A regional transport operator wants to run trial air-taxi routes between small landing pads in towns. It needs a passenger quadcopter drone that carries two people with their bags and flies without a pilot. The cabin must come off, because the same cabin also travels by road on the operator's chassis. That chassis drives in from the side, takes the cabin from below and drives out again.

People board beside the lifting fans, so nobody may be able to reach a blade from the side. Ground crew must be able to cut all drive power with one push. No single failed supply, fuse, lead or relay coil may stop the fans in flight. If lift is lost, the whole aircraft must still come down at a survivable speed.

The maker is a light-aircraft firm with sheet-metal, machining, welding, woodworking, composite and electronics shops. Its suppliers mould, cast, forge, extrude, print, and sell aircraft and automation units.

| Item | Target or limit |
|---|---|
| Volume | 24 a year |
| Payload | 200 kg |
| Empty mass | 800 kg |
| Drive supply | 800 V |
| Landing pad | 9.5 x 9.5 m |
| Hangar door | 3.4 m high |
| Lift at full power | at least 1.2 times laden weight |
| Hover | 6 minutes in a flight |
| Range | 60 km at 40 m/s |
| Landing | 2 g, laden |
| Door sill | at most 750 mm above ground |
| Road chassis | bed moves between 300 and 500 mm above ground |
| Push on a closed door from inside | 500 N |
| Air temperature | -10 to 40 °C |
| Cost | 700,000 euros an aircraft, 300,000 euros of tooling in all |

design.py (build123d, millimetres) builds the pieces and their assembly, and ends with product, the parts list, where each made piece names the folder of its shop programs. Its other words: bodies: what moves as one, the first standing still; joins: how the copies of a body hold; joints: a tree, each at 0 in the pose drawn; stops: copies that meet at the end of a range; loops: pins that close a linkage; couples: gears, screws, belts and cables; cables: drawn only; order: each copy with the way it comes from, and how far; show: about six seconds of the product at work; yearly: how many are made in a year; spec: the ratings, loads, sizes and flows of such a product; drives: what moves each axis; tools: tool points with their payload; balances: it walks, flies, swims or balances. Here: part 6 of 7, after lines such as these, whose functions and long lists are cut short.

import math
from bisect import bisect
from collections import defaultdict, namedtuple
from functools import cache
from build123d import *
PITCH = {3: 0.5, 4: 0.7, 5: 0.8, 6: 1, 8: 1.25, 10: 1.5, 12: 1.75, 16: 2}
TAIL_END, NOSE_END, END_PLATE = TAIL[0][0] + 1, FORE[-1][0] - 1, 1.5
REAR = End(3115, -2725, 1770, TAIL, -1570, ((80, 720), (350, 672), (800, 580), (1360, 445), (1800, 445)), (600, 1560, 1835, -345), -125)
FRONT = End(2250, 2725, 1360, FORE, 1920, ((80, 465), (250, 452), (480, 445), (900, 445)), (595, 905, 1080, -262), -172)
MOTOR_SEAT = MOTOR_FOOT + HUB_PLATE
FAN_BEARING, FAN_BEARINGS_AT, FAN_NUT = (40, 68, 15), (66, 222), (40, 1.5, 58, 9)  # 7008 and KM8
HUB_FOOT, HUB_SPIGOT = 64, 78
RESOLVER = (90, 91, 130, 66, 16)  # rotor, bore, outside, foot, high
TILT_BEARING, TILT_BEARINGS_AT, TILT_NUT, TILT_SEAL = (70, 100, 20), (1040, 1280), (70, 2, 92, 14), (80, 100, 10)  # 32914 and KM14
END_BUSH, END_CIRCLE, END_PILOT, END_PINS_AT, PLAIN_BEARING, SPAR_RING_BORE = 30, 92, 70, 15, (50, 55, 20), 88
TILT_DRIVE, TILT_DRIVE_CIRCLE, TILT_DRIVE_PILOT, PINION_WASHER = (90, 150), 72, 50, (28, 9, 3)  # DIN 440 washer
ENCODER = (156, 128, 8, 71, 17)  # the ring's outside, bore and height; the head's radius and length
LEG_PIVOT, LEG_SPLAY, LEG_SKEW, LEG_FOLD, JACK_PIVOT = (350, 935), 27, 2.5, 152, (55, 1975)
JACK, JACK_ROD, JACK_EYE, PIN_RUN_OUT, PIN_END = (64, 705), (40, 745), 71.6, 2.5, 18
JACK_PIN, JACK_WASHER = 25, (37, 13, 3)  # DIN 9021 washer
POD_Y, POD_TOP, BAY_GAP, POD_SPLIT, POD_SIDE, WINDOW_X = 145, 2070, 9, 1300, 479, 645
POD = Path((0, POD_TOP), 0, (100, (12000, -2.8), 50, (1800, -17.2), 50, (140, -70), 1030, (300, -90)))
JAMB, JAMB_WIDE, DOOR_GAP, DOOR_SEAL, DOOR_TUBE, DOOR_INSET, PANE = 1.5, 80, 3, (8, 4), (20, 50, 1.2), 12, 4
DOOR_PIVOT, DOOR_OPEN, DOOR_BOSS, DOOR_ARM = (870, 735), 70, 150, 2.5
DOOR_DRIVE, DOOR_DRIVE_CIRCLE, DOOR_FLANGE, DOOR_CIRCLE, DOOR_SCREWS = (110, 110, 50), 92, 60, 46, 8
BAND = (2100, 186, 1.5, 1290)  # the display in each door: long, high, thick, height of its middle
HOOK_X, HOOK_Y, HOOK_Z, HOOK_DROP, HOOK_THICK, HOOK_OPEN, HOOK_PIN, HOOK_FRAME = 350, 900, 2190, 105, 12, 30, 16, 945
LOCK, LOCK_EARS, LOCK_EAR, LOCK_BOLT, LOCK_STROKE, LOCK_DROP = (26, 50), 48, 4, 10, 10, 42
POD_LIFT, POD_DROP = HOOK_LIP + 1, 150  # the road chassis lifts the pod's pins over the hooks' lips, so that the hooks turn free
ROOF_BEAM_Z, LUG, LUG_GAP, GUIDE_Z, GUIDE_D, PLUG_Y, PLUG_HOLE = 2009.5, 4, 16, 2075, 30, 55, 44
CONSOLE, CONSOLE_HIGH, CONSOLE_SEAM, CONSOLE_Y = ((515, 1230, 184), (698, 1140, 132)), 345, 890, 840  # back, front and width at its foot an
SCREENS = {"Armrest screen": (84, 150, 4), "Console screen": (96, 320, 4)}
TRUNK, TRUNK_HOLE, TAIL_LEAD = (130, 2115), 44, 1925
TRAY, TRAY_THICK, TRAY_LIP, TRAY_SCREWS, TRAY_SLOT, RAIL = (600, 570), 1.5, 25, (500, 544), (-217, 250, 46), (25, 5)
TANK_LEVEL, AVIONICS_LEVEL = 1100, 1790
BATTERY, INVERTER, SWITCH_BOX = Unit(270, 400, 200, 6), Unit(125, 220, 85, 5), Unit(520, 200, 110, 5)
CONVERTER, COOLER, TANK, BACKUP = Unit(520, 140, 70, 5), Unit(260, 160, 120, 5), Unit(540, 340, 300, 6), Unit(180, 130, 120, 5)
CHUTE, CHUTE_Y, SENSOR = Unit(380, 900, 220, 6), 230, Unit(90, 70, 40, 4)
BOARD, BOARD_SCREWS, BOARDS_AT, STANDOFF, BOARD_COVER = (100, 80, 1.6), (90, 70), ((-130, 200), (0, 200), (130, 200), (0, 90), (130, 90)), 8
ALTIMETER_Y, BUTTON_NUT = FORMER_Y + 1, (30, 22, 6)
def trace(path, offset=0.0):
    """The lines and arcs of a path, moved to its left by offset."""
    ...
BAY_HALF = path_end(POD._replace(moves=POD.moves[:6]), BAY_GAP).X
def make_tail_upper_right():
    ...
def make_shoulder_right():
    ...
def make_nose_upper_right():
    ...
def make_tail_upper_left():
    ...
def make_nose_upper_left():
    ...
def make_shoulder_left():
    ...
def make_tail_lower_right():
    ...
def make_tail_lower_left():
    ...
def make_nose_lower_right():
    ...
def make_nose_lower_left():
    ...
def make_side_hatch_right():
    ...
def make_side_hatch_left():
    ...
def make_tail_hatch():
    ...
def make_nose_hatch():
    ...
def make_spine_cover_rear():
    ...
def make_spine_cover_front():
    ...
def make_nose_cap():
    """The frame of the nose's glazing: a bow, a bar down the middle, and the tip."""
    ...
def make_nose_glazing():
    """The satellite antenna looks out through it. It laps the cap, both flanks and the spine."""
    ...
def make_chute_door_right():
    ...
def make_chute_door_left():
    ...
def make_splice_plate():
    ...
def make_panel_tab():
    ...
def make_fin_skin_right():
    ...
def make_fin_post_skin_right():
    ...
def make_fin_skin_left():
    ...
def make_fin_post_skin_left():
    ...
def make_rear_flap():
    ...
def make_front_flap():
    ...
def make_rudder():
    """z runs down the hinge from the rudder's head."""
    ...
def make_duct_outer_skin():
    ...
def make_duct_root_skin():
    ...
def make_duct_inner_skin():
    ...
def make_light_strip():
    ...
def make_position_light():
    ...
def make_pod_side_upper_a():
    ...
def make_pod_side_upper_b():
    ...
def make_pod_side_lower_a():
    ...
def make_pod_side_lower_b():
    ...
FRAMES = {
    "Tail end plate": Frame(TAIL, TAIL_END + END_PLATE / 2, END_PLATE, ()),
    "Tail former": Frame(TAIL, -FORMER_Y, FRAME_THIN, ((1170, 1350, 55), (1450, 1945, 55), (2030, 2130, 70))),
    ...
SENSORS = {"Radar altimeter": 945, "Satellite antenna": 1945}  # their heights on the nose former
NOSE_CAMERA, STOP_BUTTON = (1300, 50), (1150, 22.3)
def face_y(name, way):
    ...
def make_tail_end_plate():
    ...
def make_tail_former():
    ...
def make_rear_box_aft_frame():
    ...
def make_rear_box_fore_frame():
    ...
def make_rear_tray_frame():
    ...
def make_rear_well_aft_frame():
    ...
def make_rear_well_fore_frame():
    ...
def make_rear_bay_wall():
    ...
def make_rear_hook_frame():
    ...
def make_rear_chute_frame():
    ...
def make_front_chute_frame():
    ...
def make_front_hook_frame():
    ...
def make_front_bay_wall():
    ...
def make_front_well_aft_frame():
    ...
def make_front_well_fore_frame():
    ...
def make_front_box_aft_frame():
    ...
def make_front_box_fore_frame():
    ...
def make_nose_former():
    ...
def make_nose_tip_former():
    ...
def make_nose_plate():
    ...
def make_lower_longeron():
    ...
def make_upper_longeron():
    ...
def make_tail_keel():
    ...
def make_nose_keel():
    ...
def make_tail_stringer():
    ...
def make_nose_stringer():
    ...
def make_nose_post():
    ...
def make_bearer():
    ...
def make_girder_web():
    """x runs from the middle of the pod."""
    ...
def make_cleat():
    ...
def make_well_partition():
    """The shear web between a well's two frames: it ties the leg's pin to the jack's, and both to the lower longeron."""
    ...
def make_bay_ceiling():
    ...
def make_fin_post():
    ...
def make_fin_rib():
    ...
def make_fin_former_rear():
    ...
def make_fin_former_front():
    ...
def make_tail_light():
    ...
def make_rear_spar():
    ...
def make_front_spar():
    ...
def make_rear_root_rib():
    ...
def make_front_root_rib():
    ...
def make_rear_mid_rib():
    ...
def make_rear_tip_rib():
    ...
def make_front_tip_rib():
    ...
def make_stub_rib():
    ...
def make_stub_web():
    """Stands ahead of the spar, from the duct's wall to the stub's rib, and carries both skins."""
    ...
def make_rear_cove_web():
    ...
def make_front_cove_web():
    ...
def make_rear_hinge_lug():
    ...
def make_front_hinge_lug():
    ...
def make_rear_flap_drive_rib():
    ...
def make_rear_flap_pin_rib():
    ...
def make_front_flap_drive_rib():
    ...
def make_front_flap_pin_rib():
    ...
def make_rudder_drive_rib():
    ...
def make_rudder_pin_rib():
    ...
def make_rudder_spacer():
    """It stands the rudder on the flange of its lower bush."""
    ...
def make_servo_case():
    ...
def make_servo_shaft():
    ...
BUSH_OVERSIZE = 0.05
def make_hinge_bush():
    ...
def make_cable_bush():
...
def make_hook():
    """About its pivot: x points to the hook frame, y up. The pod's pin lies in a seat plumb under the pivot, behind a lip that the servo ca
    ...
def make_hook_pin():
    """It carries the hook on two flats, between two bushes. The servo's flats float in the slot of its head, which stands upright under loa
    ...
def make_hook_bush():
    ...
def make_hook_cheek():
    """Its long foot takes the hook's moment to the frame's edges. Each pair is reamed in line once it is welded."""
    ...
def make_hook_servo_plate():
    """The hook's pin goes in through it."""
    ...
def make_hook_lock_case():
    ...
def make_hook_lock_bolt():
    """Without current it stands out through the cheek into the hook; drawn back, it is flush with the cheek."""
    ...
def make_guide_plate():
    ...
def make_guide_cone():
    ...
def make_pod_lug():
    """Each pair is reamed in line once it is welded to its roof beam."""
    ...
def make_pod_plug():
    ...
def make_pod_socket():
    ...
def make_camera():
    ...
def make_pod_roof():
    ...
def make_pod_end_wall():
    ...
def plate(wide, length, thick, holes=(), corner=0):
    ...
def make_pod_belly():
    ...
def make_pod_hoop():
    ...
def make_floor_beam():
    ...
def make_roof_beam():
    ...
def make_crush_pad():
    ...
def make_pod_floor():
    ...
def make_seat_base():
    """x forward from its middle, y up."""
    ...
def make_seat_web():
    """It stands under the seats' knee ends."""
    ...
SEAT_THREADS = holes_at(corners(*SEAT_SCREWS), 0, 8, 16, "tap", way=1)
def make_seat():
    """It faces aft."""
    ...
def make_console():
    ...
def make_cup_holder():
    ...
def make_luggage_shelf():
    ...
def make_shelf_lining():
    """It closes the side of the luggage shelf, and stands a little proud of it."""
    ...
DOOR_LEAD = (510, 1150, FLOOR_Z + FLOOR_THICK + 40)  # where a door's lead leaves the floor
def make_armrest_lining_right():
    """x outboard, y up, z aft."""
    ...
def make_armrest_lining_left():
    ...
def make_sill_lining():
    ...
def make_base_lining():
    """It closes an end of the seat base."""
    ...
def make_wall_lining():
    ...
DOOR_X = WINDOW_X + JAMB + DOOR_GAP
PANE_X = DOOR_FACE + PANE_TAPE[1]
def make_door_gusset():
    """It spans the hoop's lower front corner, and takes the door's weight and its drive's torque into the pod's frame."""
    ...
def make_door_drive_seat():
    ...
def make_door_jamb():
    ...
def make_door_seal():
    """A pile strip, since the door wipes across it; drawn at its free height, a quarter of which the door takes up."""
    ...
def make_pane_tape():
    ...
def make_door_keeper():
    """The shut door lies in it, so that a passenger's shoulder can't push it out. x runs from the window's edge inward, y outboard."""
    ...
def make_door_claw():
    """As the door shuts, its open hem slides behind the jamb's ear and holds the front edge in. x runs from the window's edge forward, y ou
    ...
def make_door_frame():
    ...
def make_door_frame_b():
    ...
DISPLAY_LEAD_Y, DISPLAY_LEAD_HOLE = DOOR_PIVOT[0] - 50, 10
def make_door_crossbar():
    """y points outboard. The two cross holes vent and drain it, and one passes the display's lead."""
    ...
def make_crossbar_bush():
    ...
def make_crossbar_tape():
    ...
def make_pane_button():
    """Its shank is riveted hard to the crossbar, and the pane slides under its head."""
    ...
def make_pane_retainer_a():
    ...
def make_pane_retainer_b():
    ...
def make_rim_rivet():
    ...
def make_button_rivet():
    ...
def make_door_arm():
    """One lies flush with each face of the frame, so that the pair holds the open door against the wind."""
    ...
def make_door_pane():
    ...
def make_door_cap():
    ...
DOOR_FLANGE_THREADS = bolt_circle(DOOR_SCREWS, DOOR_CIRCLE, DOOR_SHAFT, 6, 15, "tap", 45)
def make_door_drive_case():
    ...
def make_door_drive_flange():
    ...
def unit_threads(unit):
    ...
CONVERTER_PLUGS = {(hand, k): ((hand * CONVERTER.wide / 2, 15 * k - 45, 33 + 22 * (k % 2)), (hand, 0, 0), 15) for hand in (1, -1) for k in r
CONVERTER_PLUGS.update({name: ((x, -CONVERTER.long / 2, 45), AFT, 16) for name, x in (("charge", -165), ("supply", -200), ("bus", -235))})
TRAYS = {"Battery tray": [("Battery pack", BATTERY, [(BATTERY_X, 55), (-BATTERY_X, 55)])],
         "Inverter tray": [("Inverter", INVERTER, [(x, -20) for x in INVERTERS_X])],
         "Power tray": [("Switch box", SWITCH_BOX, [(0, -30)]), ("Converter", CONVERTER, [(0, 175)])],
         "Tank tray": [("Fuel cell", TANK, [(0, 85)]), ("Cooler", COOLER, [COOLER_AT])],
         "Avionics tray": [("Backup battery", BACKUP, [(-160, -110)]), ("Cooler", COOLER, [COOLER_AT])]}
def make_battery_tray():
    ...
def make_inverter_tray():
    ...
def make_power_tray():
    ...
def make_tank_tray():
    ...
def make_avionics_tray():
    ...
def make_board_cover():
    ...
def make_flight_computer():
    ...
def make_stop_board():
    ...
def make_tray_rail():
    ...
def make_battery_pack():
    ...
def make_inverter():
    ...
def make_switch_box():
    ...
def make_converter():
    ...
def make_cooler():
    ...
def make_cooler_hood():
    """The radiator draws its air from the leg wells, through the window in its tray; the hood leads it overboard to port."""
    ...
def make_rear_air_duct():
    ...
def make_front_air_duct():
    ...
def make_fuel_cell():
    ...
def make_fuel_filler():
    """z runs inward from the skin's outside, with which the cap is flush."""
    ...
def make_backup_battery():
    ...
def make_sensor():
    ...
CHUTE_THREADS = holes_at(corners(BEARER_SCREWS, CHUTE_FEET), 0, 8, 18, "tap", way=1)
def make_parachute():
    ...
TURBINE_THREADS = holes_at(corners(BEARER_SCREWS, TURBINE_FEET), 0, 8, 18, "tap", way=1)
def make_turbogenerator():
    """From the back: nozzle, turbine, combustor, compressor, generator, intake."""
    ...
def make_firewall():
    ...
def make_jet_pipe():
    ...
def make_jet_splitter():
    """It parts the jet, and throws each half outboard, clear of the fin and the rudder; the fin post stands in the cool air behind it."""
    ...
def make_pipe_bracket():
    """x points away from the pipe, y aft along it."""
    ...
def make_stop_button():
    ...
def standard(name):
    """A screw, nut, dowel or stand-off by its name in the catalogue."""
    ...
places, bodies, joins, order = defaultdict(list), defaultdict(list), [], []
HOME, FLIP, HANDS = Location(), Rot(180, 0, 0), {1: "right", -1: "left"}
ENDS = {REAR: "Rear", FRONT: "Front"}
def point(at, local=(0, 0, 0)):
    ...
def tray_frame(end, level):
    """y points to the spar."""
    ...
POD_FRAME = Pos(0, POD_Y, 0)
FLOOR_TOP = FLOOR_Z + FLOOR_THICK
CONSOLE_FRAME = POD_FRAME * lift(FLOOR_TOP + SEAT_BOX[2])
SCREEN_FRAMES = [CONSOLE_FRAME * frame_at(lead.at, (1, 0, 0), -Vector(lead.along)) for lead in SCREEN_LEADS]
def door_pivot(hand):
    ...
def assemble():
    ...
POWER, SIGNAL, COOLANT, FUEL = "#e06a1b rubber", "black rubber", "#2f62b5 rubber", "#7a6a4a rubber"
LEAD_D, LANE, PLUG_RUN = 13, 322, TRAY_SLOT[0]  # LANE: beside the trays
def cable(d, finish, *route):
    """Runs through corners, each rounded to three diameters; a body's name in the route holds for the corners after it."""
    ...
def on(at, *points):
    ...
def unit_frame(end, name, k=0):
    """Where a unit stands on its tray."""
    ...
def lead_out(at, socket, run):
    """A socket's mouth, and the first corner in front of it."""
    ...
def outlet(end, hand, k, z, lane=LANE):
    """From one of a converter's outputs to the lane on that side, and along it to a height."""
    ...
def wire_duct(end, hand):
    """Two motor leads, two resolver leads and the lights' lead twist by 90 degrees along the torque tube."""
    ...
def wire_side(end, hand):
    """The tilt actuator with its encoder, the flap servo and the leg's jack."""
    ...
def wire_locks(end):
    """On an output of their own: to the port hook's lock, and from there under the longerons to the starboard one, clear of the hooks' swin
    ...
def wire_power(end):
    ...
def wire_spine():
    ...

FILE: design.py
def wire_avionics():
    plan, high = tray_frame(FRONT, AVIONICS_LEVEL), STANDOFF + BOARD[2] + 3.5
    front = lambda k, dx: on(plan, (BOARDS_AT[k][0] + dx, BOARDS_AT[k][1] + BOARD[1] / 2, high), (BOARDS_AT[k][0] + dx, 262, high), (BOARDS_AT[k][0] + dx, 280, 45), (BOARDS_AT[k][0] + dx, 320, 45))
    back = lambda k, dx, y: on(plan, (BOARDS_AT[k][0] + dx, BOARDS_AT[k][1] - BOARD[1] / 2, high), (BOARDS_AT[k][0] + dx, y, high))
    former = face_y("Nose former", 1) + SENSOR.high / 2
    cable(4, SIGNAL, *front(0, 0), [-40, 3000, 1835], [-30, former, 1835], [-30, former, SENSORS["Satellite antenna"] - SENSOR.long / 2])
    cable(4, SIGNAL, *front(2, 0), [40, 2950, 1835], [40, 3250, 1400], [30, former, 1400], [30, former, SENSORS["Radar altimeter"] + SENSOR.long / 2])
    cable(4, SIGNAL, *front(1, 0), [25, 2950, 1835], [25, 3250, NOSE_CAMERA[0]], [0, 3900, NOSE_CAMERA[0]], [0, face_y("Nose plate", -1) - 35, NOSE_CAMERA[0]])
    for k, hand in ((3, -1), (4, 1)):  # each stop board has two contacts of the button
        (x, y), lane = BOARDS_AT[k], hand * 65
        stop = on(plan, (x - BOARD[0] / 2, y, high), (lane, y, high), (lane, 130, high + 8), (lane, 262, high + 8), (lane, 280, 45), (lane, 320, 45))
        cable(4, SIGNAL, *stop, [lane, 2950, 1835], [hand * 30, 3250, 1260], [hand * 30, 3830, 1260], [hand * 4, 3900, STOP_BUTTON[0]], [hand * 4, NOSE_END - 42, STOP_BUTTON[0]])
    # Supply and CAN bus to the outer flight computers, from the converter and from the backup battery; they pass them on to the middle one
    cable(5, SIGNAL, *outlet(FRONT, 1, 7, AVIONICS_LEVEL + 55), *on(plan, (280, -7, 55), (195, -7, 30), (195, 28, high), (195, 144, high)), *back(2, 25, 144)[::-1])
    cable(5, SIGNAL, *on(unit_frame(FRONT, "Backup battery"), (5, BACKUP.long / 2, high), (5, BACKUP.long / 2 + 45, high)), *back(0, -25, 100)[::-1])
    for k, hand in ((0, -1), (2, 1)):
        cable(4, SIGNAL, *back(k, -hand * 25, 144), *back(1, hand * 25, 144)[::-1])
    cable(5, SIGNAL, *on(unit_frame(FRONT, "Backup battery"), (60, BACKUP.long / 2, high), (60, BACKUP.long / 2 + 45, high)), *back(3, -30, 0)[::-1])
    cable(5, SIGNAL, *outlet(FRONT, 1, 6, AVIONICS_LEVEL + 70), *on(plan, (270, -30, 70), (BOARDS_AT[4][0] - 30, -30, 30)), *back(4, -30, 10)[::-1])
    feed = lead_out(unit_frame(FRONT, "Converter"), CONVERTER_PLUGS["charge"], 17)
    cable(5, SIGNAL, *feed, [*feed[1][:2], AVIONICS_LEVEL - 50], *on(plan, (-48, PLUG_RUN, -50), (-48, PLUG_RUN, 50), (-48, -150, 50)),
          point(unit_frame(FRONT, "Backup battery"), (BACKUP.wide / 2, -40, 50 - TRAY_THICK)))
    # Each stop board holds the contactors of both switch boxes; the two leads to the rear one run on opposite sides of the spine
    switch = lambda end, x: on(unit_frame(end, "Switch box"), (x, 0, SWITCH_BOX.high + 22), (x, 0, SWITCH_BOX.high))
    cable(5, SIGNAL, *back(3, 0, -60), *on(plan, (-20, PLUG_RUN + 50, 30), (-30, PLUG_RUN, 30), (-30, PLUG_RUN, -60)), *switch(FRONT, 0))
    cable(5, SIGNAL, *back(4, 0, -70), *on(plan, (15, -70, high), (15, PLUG_RUN + 50, 30), (15, PLUG_RUN, 30), (15, PLUG_RUN, -60)), *switch(FRONT, 30))
    for k, x, lane in ((3, 0, (TRUNK[0] - 6, TRUNK[1] + 12)), (4, 30, (-TRUNK[0] - 11, TRUNK[1] - 11))):
        cable(5, SIGNAL, *back(k, 30, -10), point(plan, (BOARDS_AT[k][0] + 30, -10, 290)), [lane[0], 2150, lane[1]], [lane[0], -2100, lane[1]], *switch(REAR, x))


def wire_pod():
    """From the plug under the roof, down the front wall and along the floor."""
    lining = [tuple(edge @ 0.5)[:2] for edge in trace(POD, -42)[1:4]]
    wall, floor = BAY_HALF - BAY_GAP - 42, FLOOR_TOP + 40
    down = lambda x: [(x / 2, PLUG_Y, POD_TOP), (x / 2, PLUG_Y, POD_TOP - 48), *((x, y, z - 22) for y, z in lining), (x, wall - 80, 1880), (x, wall, 1780), (x, wall, 760), (x, 1180, floor)]
    cable(4, SIGNAL, "pod", *on(POD_FRAME, *down(0), (0, 1150, floor + 12), (465, 1130, floor + 12), (465, CONSOLE_Y, floor + 12), (0, CONSOLE_Y, floor + 12)), point(CONSOLE_FRAME, (0, CONSOLE_Y, 200)),
          *on(SCREEN_FRAMES[0], (0, 0, -50), (0, 0, 0)))
    cable(3, SIGNAL, "pod", *on(SCREEN_FRAMES[0], (3, 0, 0), (3, 0, -30)), *on(SCREEN_FRAMES[1], (0, 0, -30), (0, 0, 0)))
    for hand, side in HANDS.items():
        pivot = door_pivot(hand)
        cable(4, SIGNAL, "pod", *on(POD_FRAME, *down(hand * 9), (hand * 9, *DOOR_LEAD[1:]), (hand * DOOR_LEAD[0], *DOOR_LEAD[1:])),
              *on(pivot, (0, -130, DOOR_LEAD[0] - WINDOW_X), (0, 0, DOOR_LEAD[0] - WINDOW_X), (0, 0, -DOOR_DRIVE[1])))
        x = hand * (DOOR_X + DOOR_TUBE[1] / 2)  # the display's lead makes a loop at the door's pivot
        cable(3, SIGNAL, "pod", *on(POD_FRAME, (hand * 615, DOOR_PIVOT[0], DOOR_PIVOT[1] + DOOR_DRIVE[0] / 2), (hand * 615, DOOR_PIVOT[0], DOOR_PIVOT[1] + 95)), f"{side} door",
              *on(POD_FRAME, (x, DISPLAY_LEAD_Y, DOOR_PIVOT[1] + 100), (x, DISPLAY_LEAD_Y, BAND[3] - 70), (hand * (PANE_X - 2), DISPLAY_LEAD_Y, BAND[3] - 70)))


def wire():
    for end in ENDS:
        wire_power(end)
        wire_locks(end)
        for hand in HANDS:
            wire_duct(end, hand)
            wire_side(end, hand)
    wire_spine()
    wire_avionics()
    wire_pod()


# ======================================== Materials and bought parts ========================================
SHEET, BAR, STRONG, STEEL, STAINLESS = "aluminium 5052-H32", "aluminium 6061-T6", "aluminium 7075-T6", "alloy steel 42CrMo4", "stainless steel 304"
SILVER, DARK, BLACK, PRIMER = "#dcdad8 paint", "#2e2d2f paint", "#111113 paint", "#8d9092 paint"


def sides(*names):
    return [f"{name} {side}" for name in names for side in HANDS.values()]


def ends(*names):
    return [f"{title} {name}" for name in names for title in ENDS.values()]


WELL_FRAMES = [name for name in FRAMES if " well " in name or name in ("Tail end plate", "Nose plate")]
MADE = (
    (SHEET, SILVER, [*sides("Tail upper", "Tail lower", "Side hatch", "Shoulder", "Nose upper", "Nose lower", "Stub upper", "Stub lower"), *ends("wing skin a", "wing skin b"),
                     "Tail hatch", "Nose hatch", "Duct outer skin", "Duct root skin", "Pod roof", "Pod end wall", "Pod belly", "Pod side upper a", "Pod side upper b", "Pod side lower a", "Pod side lower b"]),
    (SHEET, DARK, [*sides("Chute door", "Fin skin", "Fin post skin"), *ends("flap"), "Spine cover rear", "Spine cover front", "Rudder", "Duct inner skin", "Spinner",
                   "Door jamb", "Door keeper", "Nose cap", "Seat base", "Seat web", "Bay ceiling"]),
    (SHEET, "#8f8d86 paint", ["Pod floor", "Luggage shelf"]),
    (SHEET, BLACK, [*WELL_FRAMES, "Well partition"]),
    (SHEET, PRIMER, [*(name for name in FRAMES if name not in WELL_FRAMES), "Girder web", *ends("girder web"), "Fin former rear", "Fin former front", "Rear mid rib", "Stub rib", "Stub web", *ends("tip rib", "cove web"),
                     "Duct rib", "Upper ring spar", "Lower ring spar", *TRAYS, "Board cover", "Splice plate", "Stub edge splice", *ends("edge splice", "air duct")]),
    (BAR, PRIMER, ["Lower longeron", "Upper longeron", "Tail keel", "Nose keel", "Tail stringer", "Nose stringer", "Nose post", "Bearer", "Cleat", "Tray rail", "Fin post", "Fin rib", "Inner box plate",
                   "Outer box plate", "Box web", "Box cap", "Door gusset", "Door drive seat", "Hook cheek", "Guide plate", "Well cheek", *ends("root rib", "hinge lug"), "Pod hoop", "Floor beam", "Roof beam", "Pod lug"]),
    (BAR, BLACK, [*RAILS, "Trunnion sleeve", "Jack sleeve", "Jack spacer", "Leg web", "Leg pivot tube", "Foot", "Toe brace", "Brace spacer", "Strut", "Door frame", "Door arm", "Door hub", "Door cap"]),
    (BAR, "anodised aluminium", ["Panel tab", *ends("flap pin rib"), "Rudder pin rib", "Rudder spacer", "Fitting rib", "Strut socket", "Spar end", "Spar ring", "Spindle housing", "Guide cone"]),
    (BAR, "black anodised aluminium", ["Hub plate", "Rotor disc"]),
    (STRONG, "anodised aluminium", [*ends("spar", "torque tube", "flap drive rib"), "Rudder drive rib"]),
    (STRONG, "black anodised aluminium", ["Root block", "Root strut", "Spindle", "Fan axle", "Rotor hub", "Blade plate"]),
    (STEEL, "blackened steel", ["Tilt wheel", "Tilt pinion"]),
    (STEEL, "zinc steel", list(PINS)),
    (STAINLESS, "stainless steel", ["Hook", "Firewall"]),
    (STAINLESS, "#111113 heat-resistant paint", ["Jet pipe", "Jet splitter", "Pipe bracket"]),
    ("spruce", DARK, ["Blade ccw", "Blade cw"]),
    ("acrylic", "clear", ["Door pane", "Nose glazing"]),
    ("rubber EPDM", "black rubber", ["Sole"]),
    ("foam", "grey foam", ["Crush pad"]),
    ("PA12", "#d5d8de plastic", ["Console", "Cup holder"]),
    ("ABS", "#9a9080 plastic", [*sides("Armrest lining"), "Shelf lining", "Sill lining", "Base lining"]),
    ("foam", "dark grey foam", ["Wall lining"]),
    ("PA6", "#2e2d2f plastic", ["Motor cowl"]),
    ("ABS", "#2e2d2f plastic", ["Strut fairing"]),
    ("PA12", "#2e2d2f plastic", ["Strut cuff", "Cooler hood"]),
    ("FR4", "green", ["Flight computer", "Stop board"]),
    (BAR, BLACK, ["Door frame b", "Door crossbar", "Pane retainer a", "Pane retainer b", "Pane button"]),
    (SHEET, BLACK, ["Door claw"]),
    (BAR, PRIMER, ["Hook servo plate"]),
)
STANDARD = {"Cap screw": "ISO4762", "Button screw": "ISO7380", "Tapping screw": "TAPPING", "Lock nut": "ISO10511", "Nut": "ISO4032", "Washer": "ISO7089", "Dowel": "ISO2338", "Stand-off": "STANDOFF"}


def catalogue_name(name):
    kind, size = name.rsplit(" ", 1) if " " in name else (name, "")
    return f"{STANDARD[kind]} {size}" if kind in STANDARD else None


def thread(d, pitch, z0, z1, male=False):
    return [{"male": male, "d": d, "pitch": pitch, "from": [0, 0, z0], "to": [0, 0, z1]}]


def tapped(holes):
    return [{"male": False, "d": hole.d, "pitch": PITCH[hole.d], "from": list(hole.at), "to": list(Vector(hole.at) + Vector(hole.along) * hole.depth)} for hole in holes]


MOTOR = "frameless axial-cooled BLDC outrunner motor 800 V 56 kW with winding thermistor"
TILT_ACTUATOR = "servo actuator 28 V 150 W with 100:1 cycloidal reducer, power-off brake and encoder"
SMALL_ACTUATOR = "geared servo 28 V 30 W 20 Nm with brake and encoder"
DOOR_ACTUATOR = "servo actuator 28 V 120 W with 160:1 strain wave reducer, brake, encoder, torque limit and manual release"
LEG_ACTUATOR = "electric cylinder 28 V 600 W with roller screw, brake, damper, end stops and mechanical downlock with switch, rod 40, 7 kN, holds 35 kN on the brake and 70 kN on the downlock"
HOOK_LOCK = "solenoid lock bolt 28 V 14 W, spring-applied, bolt 10, stroke 10, with position switch"
# Name: what is bought, finish, material, grams, threads
BOUGHT = {
    "Motor stator": (MOTOR, "copper", "electrical steel M270-35A", 5550, []),
    "Motor magnet ring": (MOTOR, "blackened steel", "mild steel S235", 2380, tapped(MAGNET_THREADS)),
    "Resolver stator": ("frameless resolver stator, 6 pole pairs", "black plastic", "electrical steel M270-35A", 380, []),
    "Resolver rotor": ("frameless resolver rotor, 6 pole pairs", "steel", "electrical steel M270-35A", 180, []),
    "Fan bearing inner ring": ("sealed angular contact bearing 7008", "steel", "bearing steel 100Cr6", 70, []),
    "Fan bearing outer ring": ("sealed angular contact bearing 7008", "steel", "bearing steel 100Cr6", 120, []),
    "Fan lock nut": ("self-locking shaft nut KM8 M40 x 1.5", "steel", "steel C45", 85, thread(*FAN_NUT[:2], 0, FAN_NUT[3])),
    "Tilt bearing inner ring": ("tapered roller bearing 32914", "steel", "bearing steel 100Cr6", 210, []),
    "Tilt bearing outer ring": ("tapered roller bearing 32914", "steel", "bearing steel 100Cr6", 280, []),
    "Tilt lock nut": ("self-locking shaft nut KM14 M70 x 2", "steel", "steel C45", 250, thread(*TILT_NUT[:2], 0, TILT_NUT[3])),
    "Tilt seal": ("lip seal 80 x 100 x 10", "black rubber", "rubber NBR", 45, []),
    "Plain bearing": ("PTFE-lined plain bearing 50 x 55 x 20", "bronze", "phosphor bronze", 60, []),
    "Hinge bush": ("flanged plain bearing 8 x 14 x 4", "bronze", "sintered bronze", 10, []),
    "Hook bush": ("flanged plain bearing 20 x 24 x 5", "bronze", "phosphor bronze", 12, []),
    "Pivot bush": ("flanged plain bearing 20 x 23 x 20", "bronze", "phosphor bronze", 22, []),
    "Cable bush": ("flanged cable bush 44 x 39", "black plastic", "PA6", 3, []),
    "Crossbar bush": ("flanged cable bush 10 x 8, 21 long", "black plastic", "PA6", 1, []),
    "Lead bush": ("flanged cable bush 28 x 25", "black plastic", "PA6", 1, []),
    "Door seal": ("self-adhesive pile weatherstrip 8 x 4, cut to length", "black felt", "felt", 50, []),
    "Pane tape": ("double-sided structural glazing tape 10 x 3, cut to length", "black foam", "foam", 145, []),
    "Crossbar tape": ("double-sided structural glazing tape 15 x 3, cut to length and punched", "black foam", "foam", 70, []),
    "Rim rivet": ("blind rivet ISO 15973 3.2 x 8, closed end", "black anodised aluminium", SHEET, 0.4, []),
    "Button rivet": ("blind rivet ISO 15973 4 x 16, closed end", "black anodised aluminium", SHEET, 0.9, []),
    "Tilt drive case": (TILT_ACTUATOR, "black anodised aluminium", BAR, 2400, tapped(TILT_DRIVE_THREADS)),
    "Tilt drive shaft": (TILT_ACTUATOR, "steel", STEEL, 250, tapped(DRIVE_SHAFT_THREAD)),
    "Pinion washer": ("washer DIN 440 9 x 28 x 3", "zinc steel", "mild steel S235", 13, []),
    "Jack pin washer": ("washer DIN 9021 13 x 37 x 3", "zinc steel", "mild steel S235", 22, []),
    "Encoder ring": ("magnetic ring for an absolute encoder, 156 x 128", "dark grey plastic", "stainless steel 430", 110, []),
    "Encoder head": ("absolute encoder read head 5 V", "black plastic", "ABS", 12, []),
    "Servo case": (SMALL_ACTUATOR, "black anodised aluminium", BAR, 560, []),
    "Servo shaft": (SMALL_ACTUATOR, "steel", STEEL, 40, []),
    "Hook lock case": (HOOK_LOCK, "zinc steel", "mild steel S235", 150, []),
    "Hook lock bolt": (HOOK_LOCK, "stainless steel", "stainless steel 430", 25, []),
    "Jack case": (LEG_ACTUATOR, BLACK, BAR, 4950, []),
    "Jack rod": (LEG_ACTUATOR, "blackened steel", STEEL, 2150, []),
    "Door drive case": (DOOR_ACTUATOR, "black anodised aluminium", BAR, 2000, []),
    "Door drive flange": (DOOR_ACTUATOR, "steel", STEEL, 400, tapped(DOOR_FLANGE_THREADS)),
    "Battery pack": ("lithium-ion pack 800 V 3.1 kWh 70 A, 216 high-power 21700 cells of 4 Ah in series, with protection, thermistors, fuse and contactors", "#3b4f6b paint", BAR, 22000, tapped(unit_threads(BATTERY))),
    "Inverter": ("SiC motor inverter 800 V 90 A with overcurrent and thermal cut-out", "aluminium", BAR, 2500, tapped(unit_threads(INVERTER))),
    "Switch box": ("high-voltage distribution box 800 V 400 A with contactors, two monitored hold inputs of which either holds, precharge, fuses and insulation monitor", "#d9722b paint", BAR, 5000, tapped(unit_threads(SWITCH_BOX))),
    "Converter": ("DC converter 800 V to 28 V 2.5 kW with switched, fused, reverse-blocking outputs", "aluminium", BAR, 3200, tapped(unit_threads(CONVERTER))),
    "Cooler": ("radiator with coolant pump and fan 28 V 200 W", "black paint", BAR, 3500, tapped(unit_threads(COOLER))),
    "Fuel cell": ("crash-resistant fuel tank 50 l with filler, vent, pump and gauge, dry", "black rubber", BAR, 6000, tapped(unit_threads(TANK))),
    "Fuel filler": ("flush fuel filler for a 38 mm hose, with vented cap and roll-over valve", "anodised aluminium", BAR, 180, []),
    "Backup battery": ("lithium-ion battery 28 V 20 Ah with protection, thermistor, CAN and three fused, reverse-blocking outputs", "#3b4f6b paint", BAR, 4000, tapped(unit_threads(BACKUP))),
    "Turbogenerator": ("turbogenerator 800 V 200 kW with rectifier and controller", "stainless steel", STAINLESS, 75000, tapped(TURBINE_THREADS)),
    "Parachute": ("rocket-launched airframe parachute, 1200 kg", "#b02a20 paint", BAR, 27000, tapped(CHUTE_THREADS)),
    "Radar altimeter": ("radar altimeter 28 V 5 W", "black plastic", "ABS", 300, tapped(unit_threads(SENSOR))),
    "Satellite antenna": ("satellite receiver with antenna 28 V 3 W", "white plastic", "ABS", 250, tapped(unit_threads(SENSOR))),
    "Camera": ("camera 28 V 4 W", "black plastic", "ABS", 120, []),
    "Stop button": ("emergency stop button 22 mm, four break contacts", "red plastic", "PA6", 60, thread(BUTTON_NUT[1], 1.5, 0, -15, True)),
    "Stop button nut": ("panel nut M22 x 1.5", "black plastic", "PA6", 4, thread(BUTTON_NUT[1], 1.5, 0, BUTTON_NUT[2])),
    "Pod plug": ("floating blind-mate plug, 12 pins, 28 V 30 A", "black plastic", "PA6", 70, []),
    "Pod socket": ("floating blind-mate socket, 12 pins, 28 V 30 A", "black plastic", "PA6", 130, []),
    "Light strip": ("LED light strip 28 V 20 W", "#cfe4ff plastic", "PC", 450, []),
    "Position light": ("LED position light 28 V 6 W", "#cfe4ff plastic", "PC", 60, []),
    "Tail light": ("LED anti-collision light 28 V 10 W", "#e0483c plastic", "PC", 70, []),
    "Door display": ("flexible OLED display 28 V 25 W, 2100 x 186", "#2c2a6e plastic", "PC", 690, []),
    "Console screen": ("bar touch screen 28 V 8 W, 13 inch", "#6f9df0 plastic", "PC", 290, []),
    "Armrest screen": ("touch screen 28 V 4 W, 6.5 inch", "#3a3580 plastic", "PC", 130, []),
    "Seat": ("energy-absorbing aircraft seat with four-point harness", "#c9c7c4 plastic", "PA6", 7500, tapped(SEAT_THREADS)),
}


def piece_list():
    pieces = {name: {"folder": name.lower().replace(" ", "_"), "material": material, "finish": finish} for material, finish, names in MADE for name in names}
    pieces.update({name: {"bought": catalogue_name(name)} for name in places if catalogue_name(name)})
    for name, (bought, finish, material, grams, threads) in BOUGHT.items():
        pieces[name] = {"bought": bought, "finish": finish, "material": material, "grams": grams, **({"threads": threads} if threads else {})}
    for name in ("Rim rivet", "Button rivet"):
        pieces[name]["set"] = True
    for name, (_, grip) in PINS.items():
        pieces[name]["threads"] = thread(12, PITCH[12], grip + PIN_RUN_OUT, grip + PIN_END, True)
    return pieces


def every(word, value):
    return {name: value for name in bodies if name.endswith(word)}


def show():
    doors, fans = (lambda angle: every("door", angle)), (lambda turns: every("fan", 360 * turns))
    steer = lambda share: {**every("flap", 20 * share), "rudder": 25 * share}
    return [{"move": doors(DOOR_OPEN), "seconds": 0.8}, {"move": doors(0), "seconds": 0.8}, {"light": True, "seconds": 0.2},
            {"move": {**fans(3), **every("leg", LEG_FOLD)}, "seconds": 1.4}, {"move": {**fans(6), **every("duct", 90), **steer(1)}, "seconds": 1.4},
            {"move": {**fans(8), **steer(-1)}, "seconds": 0.8}, {"move": {**fans(11), **every("duct", 0), **every("leg", 0), **steer(0)}, "seconds": 1.6},
            {"move": {"pod": -POD_LIFT, **every("lock", LOCK_STROKE)}, "seconds": 0.2}, {"move": every("hook", HOOK_OPEN), "seconds": 0.3}, {"move": {"pod": POD_DROP}, "seconds": 0.6}]


assemble()
wire()

if __name__ == "__main__":
    assembly = Compound(children=[
        *[at * piece for piece in [make_lower_longeron()] for at in places["Lower longeron"]],  # Lower longeron
        *[at * piece for piece in [make_bearer()] for at in places["Bearer"]],  # Bearer
        *[at * piece for piece in [make_girder_web()] for at in places["Girder web"]],  # Girder web
        *[at * piece for piece in [make_upper_longeron()] for at in places["Upper longeron"]],  # Upper longeron
        *[at * piece for piece in [make_rear_chute_frame()] for at in places["Rear chute frame"]],  # Rear chute frame
        *[at * piece for piece in [make_rear_hook_frame()] for at in places["Rear hook frame"]],  # Rear hook frame
        *[at * piece for piece in [make_rear_bay_wall()] for at in places["Rear bay wall"]],  # Rear bay wall
        *[at * piece for piece in [make_rear_well_fore_frame()] for at in places["Rear well fore frame"]],  # Rear well fore frame
        *[at * piece for piece in [make_cleat()] for at in places["Cleat"]],  # Cleat
        *[at * piece for piece in [make_hook_cheek()] for at in places["Hook cheek"]],  # Hook cheek
        *[at * piece for piece in [make_guide_plate()] for at in places["Guide plate"]],  # Guide plate
        *[at * piece for piece in [make_well_partition()] for at in places["Well partition"]],  # Well partition
        *[at * piece for piece in [make_rear_well_aft_frame()] for at in places["Rear well aft frame"]],  # Rear well aft frame
        *[at * piece for piece in [make_well_cheek()] for at in places["Well cheek"]],  # Well cheek
        *[at * piece for piece in [make_rear_tray_frame()] for at in places["Rear tray frame"]],  # Rear tray frame
        *[at * piece for piece in [make_rear_box_fore_frame()] for at in places["Rear box fore frame"]],  # Rear box fore frame
        *[at * piece for piece in [make_tail_keel()] for at in places["Tail keel"]],  # Tail keel
        *[at * piece for piece in [make_tray_rail()] for at in places["Tray rail"]],  # Tray rail
        *[at * piece for piece in [make_box_web()] for at in places["Box web"]],  # Box web
        *[at * piece for piece in [make_box_cap()] for at in places["Box cap"]],  # Box cap
        *[at * piece for piece in [make_inner_box_plate()] for at in places["Inner box plate"]],  # Inner box plate
        *[at * piece for piece in [make_outer_box_plate()] for at in places["Outer box plate"]],  # Outer box plate
        *[at * piece for piece in [make_rear_box_aft_frame()] for at in places["Rear box aft frame"]],  # Rear box aft frame
        *[at * piece for piece in [make_tail_stringer()] for at in places["Tail stringer"]],  # Tail stringer
        *[at * piece for piece in [make_tail_former()] for at in places["Tail former"]],  # Tail former
        *[at * piece for piece in [make_jet_pipe()] for at in places["Jet pipe"]],  # Jet pipe
        *[at * piece for piece in [make_jet_splitter()] for at in places["Jet splitter"]],  # Jet splitter
        *[at * piece for piece in [make_pipe_bracket()] for at in places["Pipe bracket"]],  # Pipe bracket
        *[at * piece for piece in [standard("ISO4032 M5")] for at in places["Nut M5"]],  # Nut M5
        *[at * piece for piece in [make_tail_end_plate()] for at in places["Tail end plate"]],  # Tail end plate
        *[at * piece for piece in [make_front_chute_frame()] for at in places["Front chute frame"]],  # Front chute frame
        *[at * piece for piece in [make_front_hook_frame()] for at in places["Front hook frame"]],  # Front hook frame
        *[at * piece for piece in [make_front_bay_wall()] for at in places["Front bay wall"]],  # Front bay wall
        *[at * piece for piece in [make_front_well_aft_frame()] for at in places["Front well aft frame"]],  # Front well aft frame
        *[at * piece for piece in [make_front_well_fore_frame()] for at in places["Front well fore frame"]],  # Front well fore frame
        *[at * piece for piece in [make_front_box_aft_frame()] for at in places["Front box aft frame"]],  # Front box aft frame
        *[at * piece for piece in [make_nose_keel()] for at in places["Nose keel"]],  # Nose keel
        *[at * piece for piece in [make_front_box_fore_frame()] for at in places["Front box fore frame"]],  # Front box fore frame
        *[at * piece for piece in [make_nose_stringer()] for at in places["Nose stringer"]],  # Nose stringer
        *[at * piece for piece in [make_nose_former()] for at in places["Nose former"]],  # Nose former
        *[at * piece for piece in [make_nose_tip_former()] for at in places["Nose tip former"]],  # Nose tip former
        *[at * piece for piece in [make_nose_post()] for at in places["Nose post"]],  # Nose post
        *[at * piece for piece in [make_nose_plate()] for at in places["Nose plate"]],  # Nose plate
        *[at * piece for piece in [make_fin_post()] for at in places["Fin post"]],  # Fin post
        *[at * piece for piece in [make_fin_rib()] for at in places["Fin rib"]],  # Fin rib
        *[at * piece for piece in [make_cable_bush()] for at in places["Cable bush"]],  # Cable bush
        *[at * piece for piece in [make_firewall()] for at in places["Firewall"]],  # Firewall
        *[at * piece for piece in [make_turbogenerator()] for at in places["Turbogenerator"]],  # Turbogenerator
        *[at * piece for piece in [standard("ISO4762 M8x16")] for at in places["Cap screw M8x16"]],  # Cap screw M8x16
        *[at * piece for piece in [make_parachute()] for at in places["Parachute"]],  # Parachute
        *[at * piece for piece in [make_sensor()] for at in places["Radar altimeter"]],  # Radar altimeter
        *[at * piece for piece in [standard("ISO4762 M4x12")] for at in places["Cap screw M4x12"]],  # Cap screw M4x12
        *[at * piece for piece in [make_sensor()] for at in places["Satellite antenna"]],  # Satellite antenna
        *[at * piece for piece in [make_camera()] for at in places["Camera"]],  # Camera
        *[at * piece for piece in [make_stop_button()] for at in places["Stop button"]],  # Stop button
        *[at * piece for piece in [ring(*BUTTON_NUT)] for at in places["Stop button nut"]],  # Stop button nut
        *[at * piece for piece in [make_battery_tray()] for at in places["Battery tray"]],  # Battery tray
        *[at * piece for piece in [make_battery_pack()] for at in places["Battery pack"]],  # Battery pack
        *[at * piece for piece in [standard("ISO4762 M6x12")] for at in places["Cap screw M6x12"]],  # Cap screw M6x12
        *[at * piece for piece in [standard("ISO4762 M5x8")] for at in places["Cap screw M5x8"]],  # Cap screw M5x8

        *[at * piece for piece in [make_inverter_tray()] for at in places["Inverter tray"]],  # Inverter tray
        *[at * piece for piece in [make_inverter()] for at in places["Inverter"]],  # Inverter
        *[at * piece for piece in [standard("ISO4762 M5x12")] for at in places["Cap screw M5x12"]],  # Cap screw M5x12
        *[at * piece for piece in [make_power_tray()] for at in places["Power tray"]],  # Power tray
        *[at * piece for piece in [make_switch_box()] for at in places["Switch box"]],  # Switch box
        *[at * piece for piece in [make_converter()] for at in places["Converter"]],  # Converter
        *[at * piece for piece in [make_tank_tray()] for at in places["Tank tray"]],  # Tank tray
        *[at * piece for piece in [make_fuel_cell()] for at in places["Fuel cell"]],  # Fuel cell
        *[at * piece for piece in [make_cooler()] for at in places["Cooler"]],  # Cooler
        *[at * piece for piece in [make_cooler_hood()] for at in places["Cooler hood"]],  # Cooler hood
        *[at * piece for piece in [make_rear_air_duct()] for at in places["Rear air duct"]],  # Rear air duct
        *[at * piece for piece in [make_front_air_duct()] for at in places["Front air duct"]],  # Front air duct
        *[at * piece for piece in [make_avionics_tray()] for at in places["Avionics tray"]],  # Avionics tray
        *[at * piece for piece in [make_backup_battery()] for at in places["Backup battery"]],  # Backup battery
        *[at * piece for piece in [standard("STANDOFF M3x8")] for at in places["Stand-off M3x8"]],  # Stand-off M3x8
        *[at * piece for piece in [make_flight_computer()] for at in places["Flight computer"]],  # Flight computer
        *[at * piece for piece in [make_stop_board()] for at in places["Stop board"]],  # Stop board
        *[at * piece for piece in [standard("ISO4762 M3x6")] for at in places["Cap screw M3x6"]],  # Cap screw M3x6
        *[at * piece for piece in [make_board_cover()] for at in places["Board cover"]],  # Board cover
        *[at * piece for piece in [standard("ISO4762 M4x8")] for at in places["Cap screw M4x8"]],  # Cap screw M4x8
        *[at * piece for piece in [standard("ISO10511 M4")] for at in places["Lock nut M4"]],  # Lock nut M4
        *[at * piece for piece in [make_hinge_bush()] for at in places["Hinge bush"]],  # Hinge bush
        *[at * piece for piece in [make_bay_ceiling()] for at in places["Bay ceiling"]],  # Bay ceiling
        *[at * piece for piece in [make_pod_socket()] for at in places["Pod socket"]],  # Pod socket
        *[at * piece for piece in [make_rudder()] for at in places["Rudder"]],  # Rudder
        *[at * piece for piece in [make_rudder_drive_rib()] for at in places["Rudder drive rib"]],  # Rudder drive rib
        *[at * piece for piece in [make_rudder_pin_rib()] for at in places["Rudder pin rib"]],  # Rudder pin rib
        *[at * piece for piece in [make_rudder_spacer()] for at in places["Rudder spacer"]],  # Rudder spacer
        *[at * piece for piece in [make_servo_case()] for at in places["Servo case"]],  # Servo case
        *[at * piece for piece in [make_servo_shaft()] for at in places["Servo shaft"]],  # Servo shaft
        *[at * piece for piece in [standard("ISO2338 8x40")] for at in places["Dowel 8x40"]],  # Dowel 8x40
        *[at * piece for piece in [make_leg_pivot_tube()] for at in places["Leg pivot tube"]],  # Leg pivot tube
        *[at * piece for piece in [make_outer_leg_rail_a()] for at in places["Outer leg rail a"]],  # Outer leg rail a
        *[at * piece for piece in [make_inner_leg_rail_a()] for at in places["Inner leg rail a"]],  # Inner leg rail a
        *[at * piece for piece in [make_outer_leg_rail_b()] for at in places["Outer leg rail b"]],  # Outer leg rail b
        *[at * piece for piece in [make_inner_leg_rail_b()] for at in places["Inner leg rail b"]],  # Inner leg rail b
        *[at * piece for piece in [make_trunnion_sleeve()] for at in places["Trunnion sleeve"]],  # Trunnion sleeve
        *[at * piece for piece in [make_jack_sleeve()] for at in places["Jack sleeve"]],  # Jack sleeve
        *[at * piece for piece in [make_jack_spacer()] for at in places["Jack spacer"]],  # Jack spacer
        *[at * piece for piece in [make_jack_pin()] for at in places["Jack pin"]],  # Jack pin
        *[at * piece for piece in [ring(*JACK_WASHER)] for at in places["Jack pin washer"]],  # Jack pin washer
        *[at * piece for piece in [make_leg_web()] for at in places["Leg web"]],  # Leg web
        *[at * piece for piece in [make_pivot_bush()] for at in places["Pivot bush"]],  # Pivot bush
        *[at * piece for piece in [make_foot()] for at in places["Foot"]],  # Foot
        *[at * piece for piece in [make_sole()] for at in places["Sole"]],  # Sole
        *[at * piece for piece in [standard("ISO4762 M10x30")] for at in places["Cap screw M10x30"]],  # Cap screw M10x30
        *[at * piece for piece in [standard("ISO10511 M10")] for at in places["Lock nut M10"]],  # Lock nut M10
        *[at * piece for piece in [make_toe_brace()] for at in places["Toe brace"]],  # Toe brace
        *[at * piece for piece in [standard("ISO7089 M10")] for at in places["Washer M10"]],  # Washer M10
        *[at * piece for piece in [standard("ISO4762 M10x50")] for at in places["Cap screw M10x50"]],  # Cap screw M10x50
        *[at * piece for piece in [make_brace_spacer()] for at in places["Brace spacer"]],  # Brace spacer
        *[at * piece for piece in [make_well_pin()] for at in places["Well pin"]],  # Well pin
        *[at * piece for piece in [standard("ISO7089 M12")] for at in places["Washer M12"]],  # Washer M12
        *[at * piece for piece in [standard("ISO10511 M12")] for at in places["Lock nut M12"]],  # Lock nut M12
        *[at * piece for piece in [make_jack_case()] for at in places["Jack case"]],  # Jack case
        *[at * piece for piece in [make_jack_rod()] for at in places["Jack rod"]],  # Jack rod
        *[at * piece for piece in [make_knee_pin()] for at in places["Knee pin"]],  # Knee pin
        *[at * piece for piece in [make_rear_spar()] for at in places["Rear spar"]],  # Rear spar
        *[at * piece for piece in [make_spar_ring()] for at in places["Spar ring"]],  # Spar ring
        *[at * piece for piece in [make_rear_root_rib()] for at in places["Rear root rib"]],  # Rear root rib
        *[at * piece for piece in [make_rear_mid_rib()] for at in places["Rear mid rib"]],  # Rear mid rib
        *[at * piece for piece in [make_rear_cove_web()] for at in places["Rear cove web"]],  # Rear cove web
        *[at * piece for piece in [make_rear_hinge_lug()] for at in places["Rear hinge lug"]],  # Rear hinge lug
        *[at * piece for piece in [make_rear_tip_rib()] for at in places["Rear tip rib"]],  # Rear tip rib
        *[at * piece for piece in [make_spar_end()] for at in places["Spar end"]],  # Spar end
        *[at * piece for piece in [ring(PLAIN_BEARING[1] + BUSH_OVERSIZE, PLAIN_BEARING[0] + 0.1, PLAIN_BEARING[2])] for at in places["Plain bearing"]],  # Plain bearing
        *[at * piece for piece in [standard("ISO2338 8x20")] for at in places["Dowel 8x20"]],  # Dowel 8x20
        *[at * piece for piece in [standard("ISO4762 M8x25")] for at in places["Cap screw M8x25"]],  # Cap screw M8x25
        *[at * piece for piece in [make_rear_flap()] for at in places["Rear flap"]],  # Rear flap
        *[at * piece for piece in [make_rear_flap_drive_rib()] for at in places["Rear flap drive rib"]],  # Rear flap drive rib
        *[at * piece for piece in [make_rear_flap_pin_rib()] for at in places["Rear flap pin rib"]],  # Rear flap pin rib
        *[at * piece for piece in [standard("ISO2338 8x16")] for at in places["Dowel 8x16"]],  # Dowel 8x16
        *[at * piece for piece in [make_duct_root_skin()] for at in places["Duct root skin"]],  # Duct root skin
        *[at * piece for piece in [make_duct_outer_skin()] for at in places["Duct outer skin"]],  # Duct outer skin
        *[at * piece for piece in [make_lower_ring_spar()] for at in places["Lower ring spar"]],  # Lower ring spar
        *[at * piece for piece in [make_upper_ring_spar()] for at in places["Upper ring spar"]],  # Upper ring spar
        *[at * piece for piece in [make_duct_rib()] for at in places["Duct rib"]],  # Duct rib
        *[at * piece for piece in [make_root_block()] for at in places["Root block"]],  # Root block
        *[at * piece for piece in [make_fitting_rib()] for at in places["Fitting rib"]],  # Fitting rib
        *[at * piece for piece in [make_lead_bush()] for at in places["Lead bush"]],  # Lead bush
        *[at * piece for piece in [make_strut_socket()] for at in places["Strut socket"]],  # Strut socket
        *[at * piece for piece in [make_duct_inner_skin()] for at in places["Duct inner skin"]],  # Duct inner skin
        *[at * piece for piece in [make_root_strut()] for at in places["Root strut"]],  # Root strut
        *[at * piece for piece in [make_strut()] for at in places["Strut"]],  # Strut
        *[at * piece for piece in [make_hub_plate()] for at in places["Hub plate"]],  # Hub plate
        *[at * piece for piece in [make_fan_axle()] for at in places["Fan axle"]],  # Fan axle
        *[at * piece for piece in [make_strut_fairing()] for at in places["Strut fairing"]],  # Strut fairing
        *[at * piece for piece in [make_strut_cuff()] for at in places["Strut cuff"]],  # Strut cuff
        *[at * piece for piece in [standard("ISO4762 M6x16")] for at in places["Cap screw M6x16"]],  # Cap screw M6x16
        *[at * piece for piece in [make_motor_stator()] for at in places["Motor stator"]],  # Motor stator
        *[at * piece for piece in [ring(RESOLVER[2], RESOLVER[1], sum(RESOLVER[3:]) - MOTOR_SEAT)] for at in places["Resolver stator"]],  # Resolver stator
        *[at * piece for piece in [make_rotor_hub()] for at in places["Rotor hub"]],  # Rotor hub
        *[at * piece for piece in [bearing_ring(FAN_BEARING, False)] for at in places["Fan bearing inner ring"]],  # Fan bearing inner ring
        *[at * piece for piece in [bearing_ring(FAN_BEARING, True)] for at in places["Fan bearing outer ring"]],  # Fan bearing outer ring
        *[at * piece for piece in [make_rotor_disc()] for at in places["Rotor disc"]],  # Rotor disc
        *[at * piece for piece in [ring(RESOLVER[0], HUB_SPIGOT + 0.06, RESOLVER[4])] for at in places["Resolver rotor"]],  # Resolver rotor
        *[at * piece for piece in [make_motor_magnet_ring()] for at in places["Motor magnet ring"]],  # Motor magnet ring
        *[at * piece for piece in [lock_nut(*FAN_NUT)] for at in places["Fan lock nut"]],  # Fan lock nut
        *[at * piece for piece in [make_motor_cowl()] for at in places["Motor cowl"]],  # Motor cowl
        *[at * piece for piece in [make_blade_plate()] for at in places["Blade plate"]],  # Blade plate
        *[at * piece for piece in [make_blade_ccw()] for at in places["Blade ccw"]],  # Blade ccw
        *[at * piece for piece in [standard("ISO4762 M10x75")] for at in places["Cap screw M10x75"]],  # Cap screw M10x75
        *[at * piece for piece in [make_spinner()] for at in places["Spinner"]],  # Spinner
        *[at * piece for piece in [standard("ISO7380 M3x6")] for at in places["Button screw M3x6"]],  # Button screw M3x6
        *[at * piece for piece in [make_blade_cw()] for at in places["Blade cw"]],  # Blade cw
        *[at * piece for piece in [make_light_strip()] for at in places["Light strip"]],  # Light strip
        *[at * piece for piece in [make_position_light()] for at in places["Position light"]],  # Position light
        *[at * piece for piece in [make_spindle()] for at in places["Spindle"]],  # Spindle
        *[at * piece for piece in [standard("ISO4762 M12x40")] for at in places["Cap screw M12x40"]],  # Cap screw M12x40
        *[at * piece for piece in [make_spindle_housing()] for at in places["Spindle housing"]],  # Spindle housing
        *[at * piece for piece in [bearing_ring(TILT_BEARING, False)] for at in places["Tilt bearing inner ring"]],  # Tilt bearing inner ring
        *[at * piece for piece in [bearing_ring(TILT_BEARING, True)] for at in places["Tilt bearing outer ring"]],  # Tilt bearing outer ring
        *[at * piece for piece in [ring(TILT_SEAL[1], TILT_SEAL[0], TILT_SEAL[2])] for at in places["Tilt seal"]],  # Tilt seal
        *[at * piece for piece in [lock_nut(*TILT_NUT)] for at in places["Tilt lock nut"]],  # Tilt lock nut
        *[at * piece for piece in [make_rear_torque_tube()] for at in places["Rear torque tube"]],  # Rear torque tube
        *[at * piece for piece in [standard("ISO4762 M8x12")] for at in places["Cap screw M8x12"]],  # Cap screw M8x12
        *[at * piece for piece in [standard("ISO7380 M6x12")] for at in places["Button screw M6x12"]],  # Button screw M6x12
        *[at * piece for piece in [make_tilt_drive_case()] for at in places["Tilt drive case"]],  # Tilt drive case
        *[at * piece for piece in [make_tilt_drive_shaft()] for at in places["Tilt drive shaft"]],  # Tilt drive shaft
        *[at * piece for piece in [make_encoder_head()] for at in places["Encoder head"]],  # Encoder head
        *[at * piece for piece in [make_tilt_wheel()] for at in places["Tilt wheel"]],  # Tilt wheel
        *[at * piece for piece in [ring(*ENCODER[:3])] for at in places["Encoder ring"]],  # Encoder ring
        *[at * piece for piece in [make_tilt_pinion()] for at in places["Tilt pinion"]],  # Tilt pinion
        *[at * piece for piece in [ring(*PINION_WASHER)] for at in places["Pinion washer"]],  # Pinion washer
        *[at * piece for piece in [standard("ISO4762 M8x20")] for at in places["Cap screw M8x20"]],  # Cap screw M8x20
        *[at * piece for piece in [make_front_spar()] for at in places["Front spar"]],  # Front spar
        *[at * piece for piece in [make_front_root_rib()] for at in places["Front root rib"]],  # Front root rib
        *[at * piece for piece in [make_front_tip_rib()] for at in places["Front tip rib"]],  # Front tip rib
        *[at * piece for piece in [make_front_cove_web()] for at in places["Front cove web"]],  # Front cove web
        *[at * piece for piece in [make_front_hinge_lug()] for at in places["Front hinge lug"]],  # Front hinge lug
        *[at * piece for piece in [make_front_flap()] for at in places["Front flap"]],  # Front flap
        *[at * piece for piece in [make_front_flap_drive_rib()] for at in places["Front flap drive rib"]],  # Front flap drive rib
        *[at * piece for piece in [make_front_flap_pin_rib()] for at in places["Front flap pin rib"]],  # Front flap pin rib
        *[at * piece for piece in [make_front_torque_tube()] for at in places["Front torque tube"]],  # Front torque tube
        *[at * piece for piece in [make_pod_hoop()] for at in places["Pod hoop"]],  # Pod hoop
        *[at * piece for piece in [make_floor_beam()] for at in places["Floor beam"]],  # Floor beam
        *[at * piece for piece in [make_roof_beam()] for at in places["Roof beam"]],  # Roof beam
        *[at * piece for piece in [make_pod_lug()] for at in places["Pod lug"]],  # Pod lug
        *[at * piece for piece in [make_guide_cone()] for at in places["Guide cone"]],  # Guide cone
        *[at * piece for piece in [make_pod_belly()] for at in places["Pod belly"]],  # Pod belly
        *[at * piece for piece in [make_crush_pad()] for at in places["Crush pad"]],  # Crush pad
        *[at * piece for piece in [make_pod_floor()] for at in places["Pod floor"]],  # Pod floor
        *[at * piece for piece in [make_seat_base()] for at in places["Seat base"]],  # Seat base
        *[at * piece for piece in [make_seat()] for at in places["Seat"]],  # Seat
        *[at * piece for piece in [make_console()] for at in places["Console"]],  # Console
        *[at * piece for piece in [standard("TAPPING 4.2x16")] for at in places["Tapping screw 4.2x16"]],  # Tapping screw 4.2x16
        *[at * piece for piece in [plate(*SCREENS["Console screen"], corner=8)] for at in places["Console screen"]],  # Console screen
        *[at * piece for piece in [plate(*SCREENS["Armrest screen"], corner=8)] for at in places["Armrest screen"]],  # Armrest screen
        *[at * piece for piece in [make_cup_holder()] for at in places["Cup holder"]],  # Cup holder
        *[at * piece for piece in [make_shelf_lining()] for at in places["Shelf lining"]],  # Shelf lining
        *[at * piece for piece in [make_armrest_lining_right()] for at in places["Armrest lining right"]],  # Armrest lining right
        *[at * piece for piece in [make_armrest_lining_left()] for at in places["Armrest lining left"]],  # Armrest lining left
        *[at * piece for piece in [make_wall_lining()] for at in places["Wall lining"]],  # Wall lining
        *[at * piece for piece in [make_sill_lining()] for at in places["Sill lining"]],  # Sill lining
        *[at * piece for piece in [make_base_lining()] for at in places["Base lining"]],  # Base lining
        *[at * piece for piece in [make_door_gusset()] for at in places["Door gusset"]],  # Door gusset
        *[at * piece for piece in [make_door_drive_seat()] for at in places["Door drive seat"]],  # Door drive seat
        *[at * piece for piece in [standard("ISO4762 M6x65")] for at in places["Cap screw M6x65"]],  # Cap screw M6x65
        *[at * piece for piece in [make_seat_web()] for at in places["Seat web"]],  # Seat web
        *[at * piece for piece in [make_luggage_shelf()] for at in places["Luggage shelf"]],  # Luggage shelf
        *[at * piece for piece in [make_pod_end_wall()] for at in places["Pod end wall"]],  # Pod end wall
        *[at * piece for piece in [make_pod_roof()] for at in places["Pod roof"]],  # Pod roof
        *[at * piece for piece in [make_pod_plug()] for at in places["Pod plug"]],  # Pod plug
        *[at * piece for piece in [make_pod_pin()] for at in places["Pod pin"]],  # Pod pin
        *[at * piece for piece in [make_pod_side_upper_a()] for at in places["Pod side upper a"]],  # Pod side upper a
        *[at * piece for piece in [make_pod_side_upper_b()] for at in places["Pod side upper b"]],  # Pod side upper b
        *[at * piece for piece in [make_pod_side_lower_a()] for at in places["Pod side lower a"]],  # Pod side lower a
        *[at * piece for piece in [make_pod_side_lower_b()] for at in places["Pod side lower b"]],  # Pod side lower b
        *[at * piece for piece in [make_door_jamb()] for at in places["Door jamb"]],  # Door jamb
        *[at * piece for piece in [make_door_keeper()] for at in places["Door keeper"]],  # Door keeper
        *[at * piece for piece in [make_door_drive_case()] for at in places["Door drive case"]],  # Door drive case
        *[at * piece for piece in [make_door_drive_flange()] for at in places["Door drive flange"]],  # Door drive flange
        *[at * piece for piece in [make_door_seal()] for at in places["Door seal"]],  # Door seal
        *[at * piece for piece in [make_door_frame()] for at in places["Door frame"]],  # Door frame
        *[at * piece for piece in [make_door_frame_b()] for at in places["Door frame b"]],  # Door frame b
        *[at * piece for piece in [make_door_crossbar()] for at in places["Door crossbar"]],  # Door crossbar
        *[at * piece for piece in [make_door_claw()] for at in places["Door claw"]],  # Door claw
        *[at * piece for piece in [make_crossbar_bush()] for at in places["Crossbar bush"]],  # Crossbar bush
        *[at * piece for piece in [make_crossbar_tape()] for at in places["Crossbar tape"]],  # Crossbar tape
        *[at * piece for piece in [make_pane_retainer_a()] for at in places["Pane retainer a"]],  # Pane retainer a
        *[at * piece for piece in [make_pane_retainer_b()] for at in places["Pane retainer b"]],  # Pane retainer b
        *[at * piece for piece in [make_rim_rivet()] for at in places["Rim rivet"]],  # Rim rivet
        *[at * piece for piece in [make_pane_button()] for at in places["Pane button"]],  # Pane button
        *[at * piece for piece in [make_button_rivet()] for at in places["Button rivet"]],  # Button rivet
        *[at * piece for piece in [make_door_arm()] for at in places["Door arm"]],  # Door arm
        *[at * piece for piece in [make_pane_tape()] for at in places["Pane tape"]],  # Pane tape
        *[at * piece for piece in [make_door_pane()] for at in places["Door pane"]],  # Door pane
        *[at * piece for piece in [plate(*BAND[:3], corner=5)] for at in places["Door display"]],  # Door display
        *[at * piece for piece in [make_door_cap()] for at in places["Door cap"]],  # Door cap
        *[at * piece for piece in [make_hook()] for at in places["Hook"]],  # Hook
        *[at * piece for piece in [make_hook_servo_plate()] for at in places["Hook servo plate"]],  # Hook servo plate
        *[at * piece for piece in [make_hook_bush()] for at in places["Hook bush"]],  # Hook bush
        *[at * piece for piece in [make_hook_pin()] for at in places["Hook pin"]],  # Hook pin
        *[at * piece for piece in [make_hook_lock_case()] for at in places["Hook lock case"]],  # Hook lock case
        *[at * piece for piece in [make_hook_lock_bolt()] for at in places["Hook lock bolt"]],  # Hook lock bolt
        *[at * piece for piece in [make_shoulder_right()] for at in places["Shoulder right"]],  # Shoulder right
        *[at * piece for piece in [make_tail_upper_right()] for at in places["Tail upper right"]],  # Tail upper right
        *[at * piece for piece in [make_panel_tab()] for at in places["Panel tab"]],  # Panel tab
        *[at * piece for piece in [make_tail_lower_right()] for at in places["Tail lower right"]],  # Tail lower right
        *[at * piece for piece in [standard("ISO7380 M5x6")] for at in places["Button screw M5x6"]],  # Button screw M5x6
        *[at * piece for piece in [make_side_hatch_right()] for at in places["Side hatch right"]],  # Side hatch right
        *[at * piece for piece in [make_nose_upper_right()] for at in places["Nose upper right"]],  # Nose upper right
        *[at * piece for piece in [make_nose_lower_right()] for at in places["Nose lower right"]],  # Nose lower right
        *[at * piece for piece in [make_shoulder_left()] for at in places["Shoulder left"]],  # Shoulder left
        *[at * piece for piece in [make_tail_upper_left()] for at in places["Tail upper left"]],  # Tail upper left
        *[at * piece for piece in [make_fuel_filler()] for at in places["Fuel filler"]],  # Fuel filler
        *[at * piece for piece in [make_tail_lower_left()] for at in places["Tail lower left"]],  # Tail lower left
        *[at * piece for piece in [make_side_hatch_left()] for at in places["Side hatch left"]],  # Side hatch left
        *[at * piece for piece in [make_tail_hatch()] for at in places["Tail hatch"]],  # Tail hatch
        *[at * piece for piece in [make_nose_upper_left()] for at in places["Nose upper left"]],  # Nose upper left
        *[at * piece for piece in [make_nose_lower_left()] for at in places["Nose lower left"]],  # Nose lower left
        *[at * piece for piece in [make_nose_hatch()] for at in places["Nose hatch"]],  # Nose hatch
        *[at * piece for piece in [make_nose_cap()] for at in places["Nose cap"]],  # Nose cap
        *[at * piece for piece in [make_nose_glazing()] for at in places["Nose glazing"]],  # Nose glazing
        *[at * piece for piece in [make_splice_plate()] for at in places["Splice plate"]],  # Splice plate
        *[at * piece for piece in [make_spine_cover_rear()] for at in places["Spine cover rear"]],  # Spine cover rear
        *[at * piece for piece in [make_spine_cover_front()] for at in places["Spine cover front"]],  # Spine cover front
        *[at * piece for piece in [make_chute_door_right()] for at in places["Chute door right"]],  # Chute door right
        *[at * piece for piece in [make_chute_door_left()] for at in places["Chute door left"]],  # Chute door left
        *[at * piece for piece in [make_fin_post_skin_right()] for at in places["Fin post skin right"]],  # Fin post skin right
        *[at * piece for piece in [make_fin_post_skin_left()] for at in places["Fin post skin left"]],  # Fin post skin left
        *[at * piece for piece in [make_fin_former_rear()] for at in places["Fin former rear"]],  # Fin former rear
        *[at * piece for piece in [make_fin_former_front()] for at in places["Fin former front"]],  # Fin former front
        *[at * piece for piece in [make_fin_skin_right()] for at in places["Fin skin right"]],  # Fin skin right
        *[at * piece for piece in [make_fin_skin_left()] for at in places["Fin skin left"]],  # Fin skin left
        *[at * piece for piece in [make_tail_light()] for at in places["Tail light"]],  # Tail light
        *[at * piece for piece in [make_stub_web()] for at in places["Stub web"]],  # Stub web
        *[at * piece for piece in [make_stub_rib()] for at in places["Stub rib"]],  # Stub rib
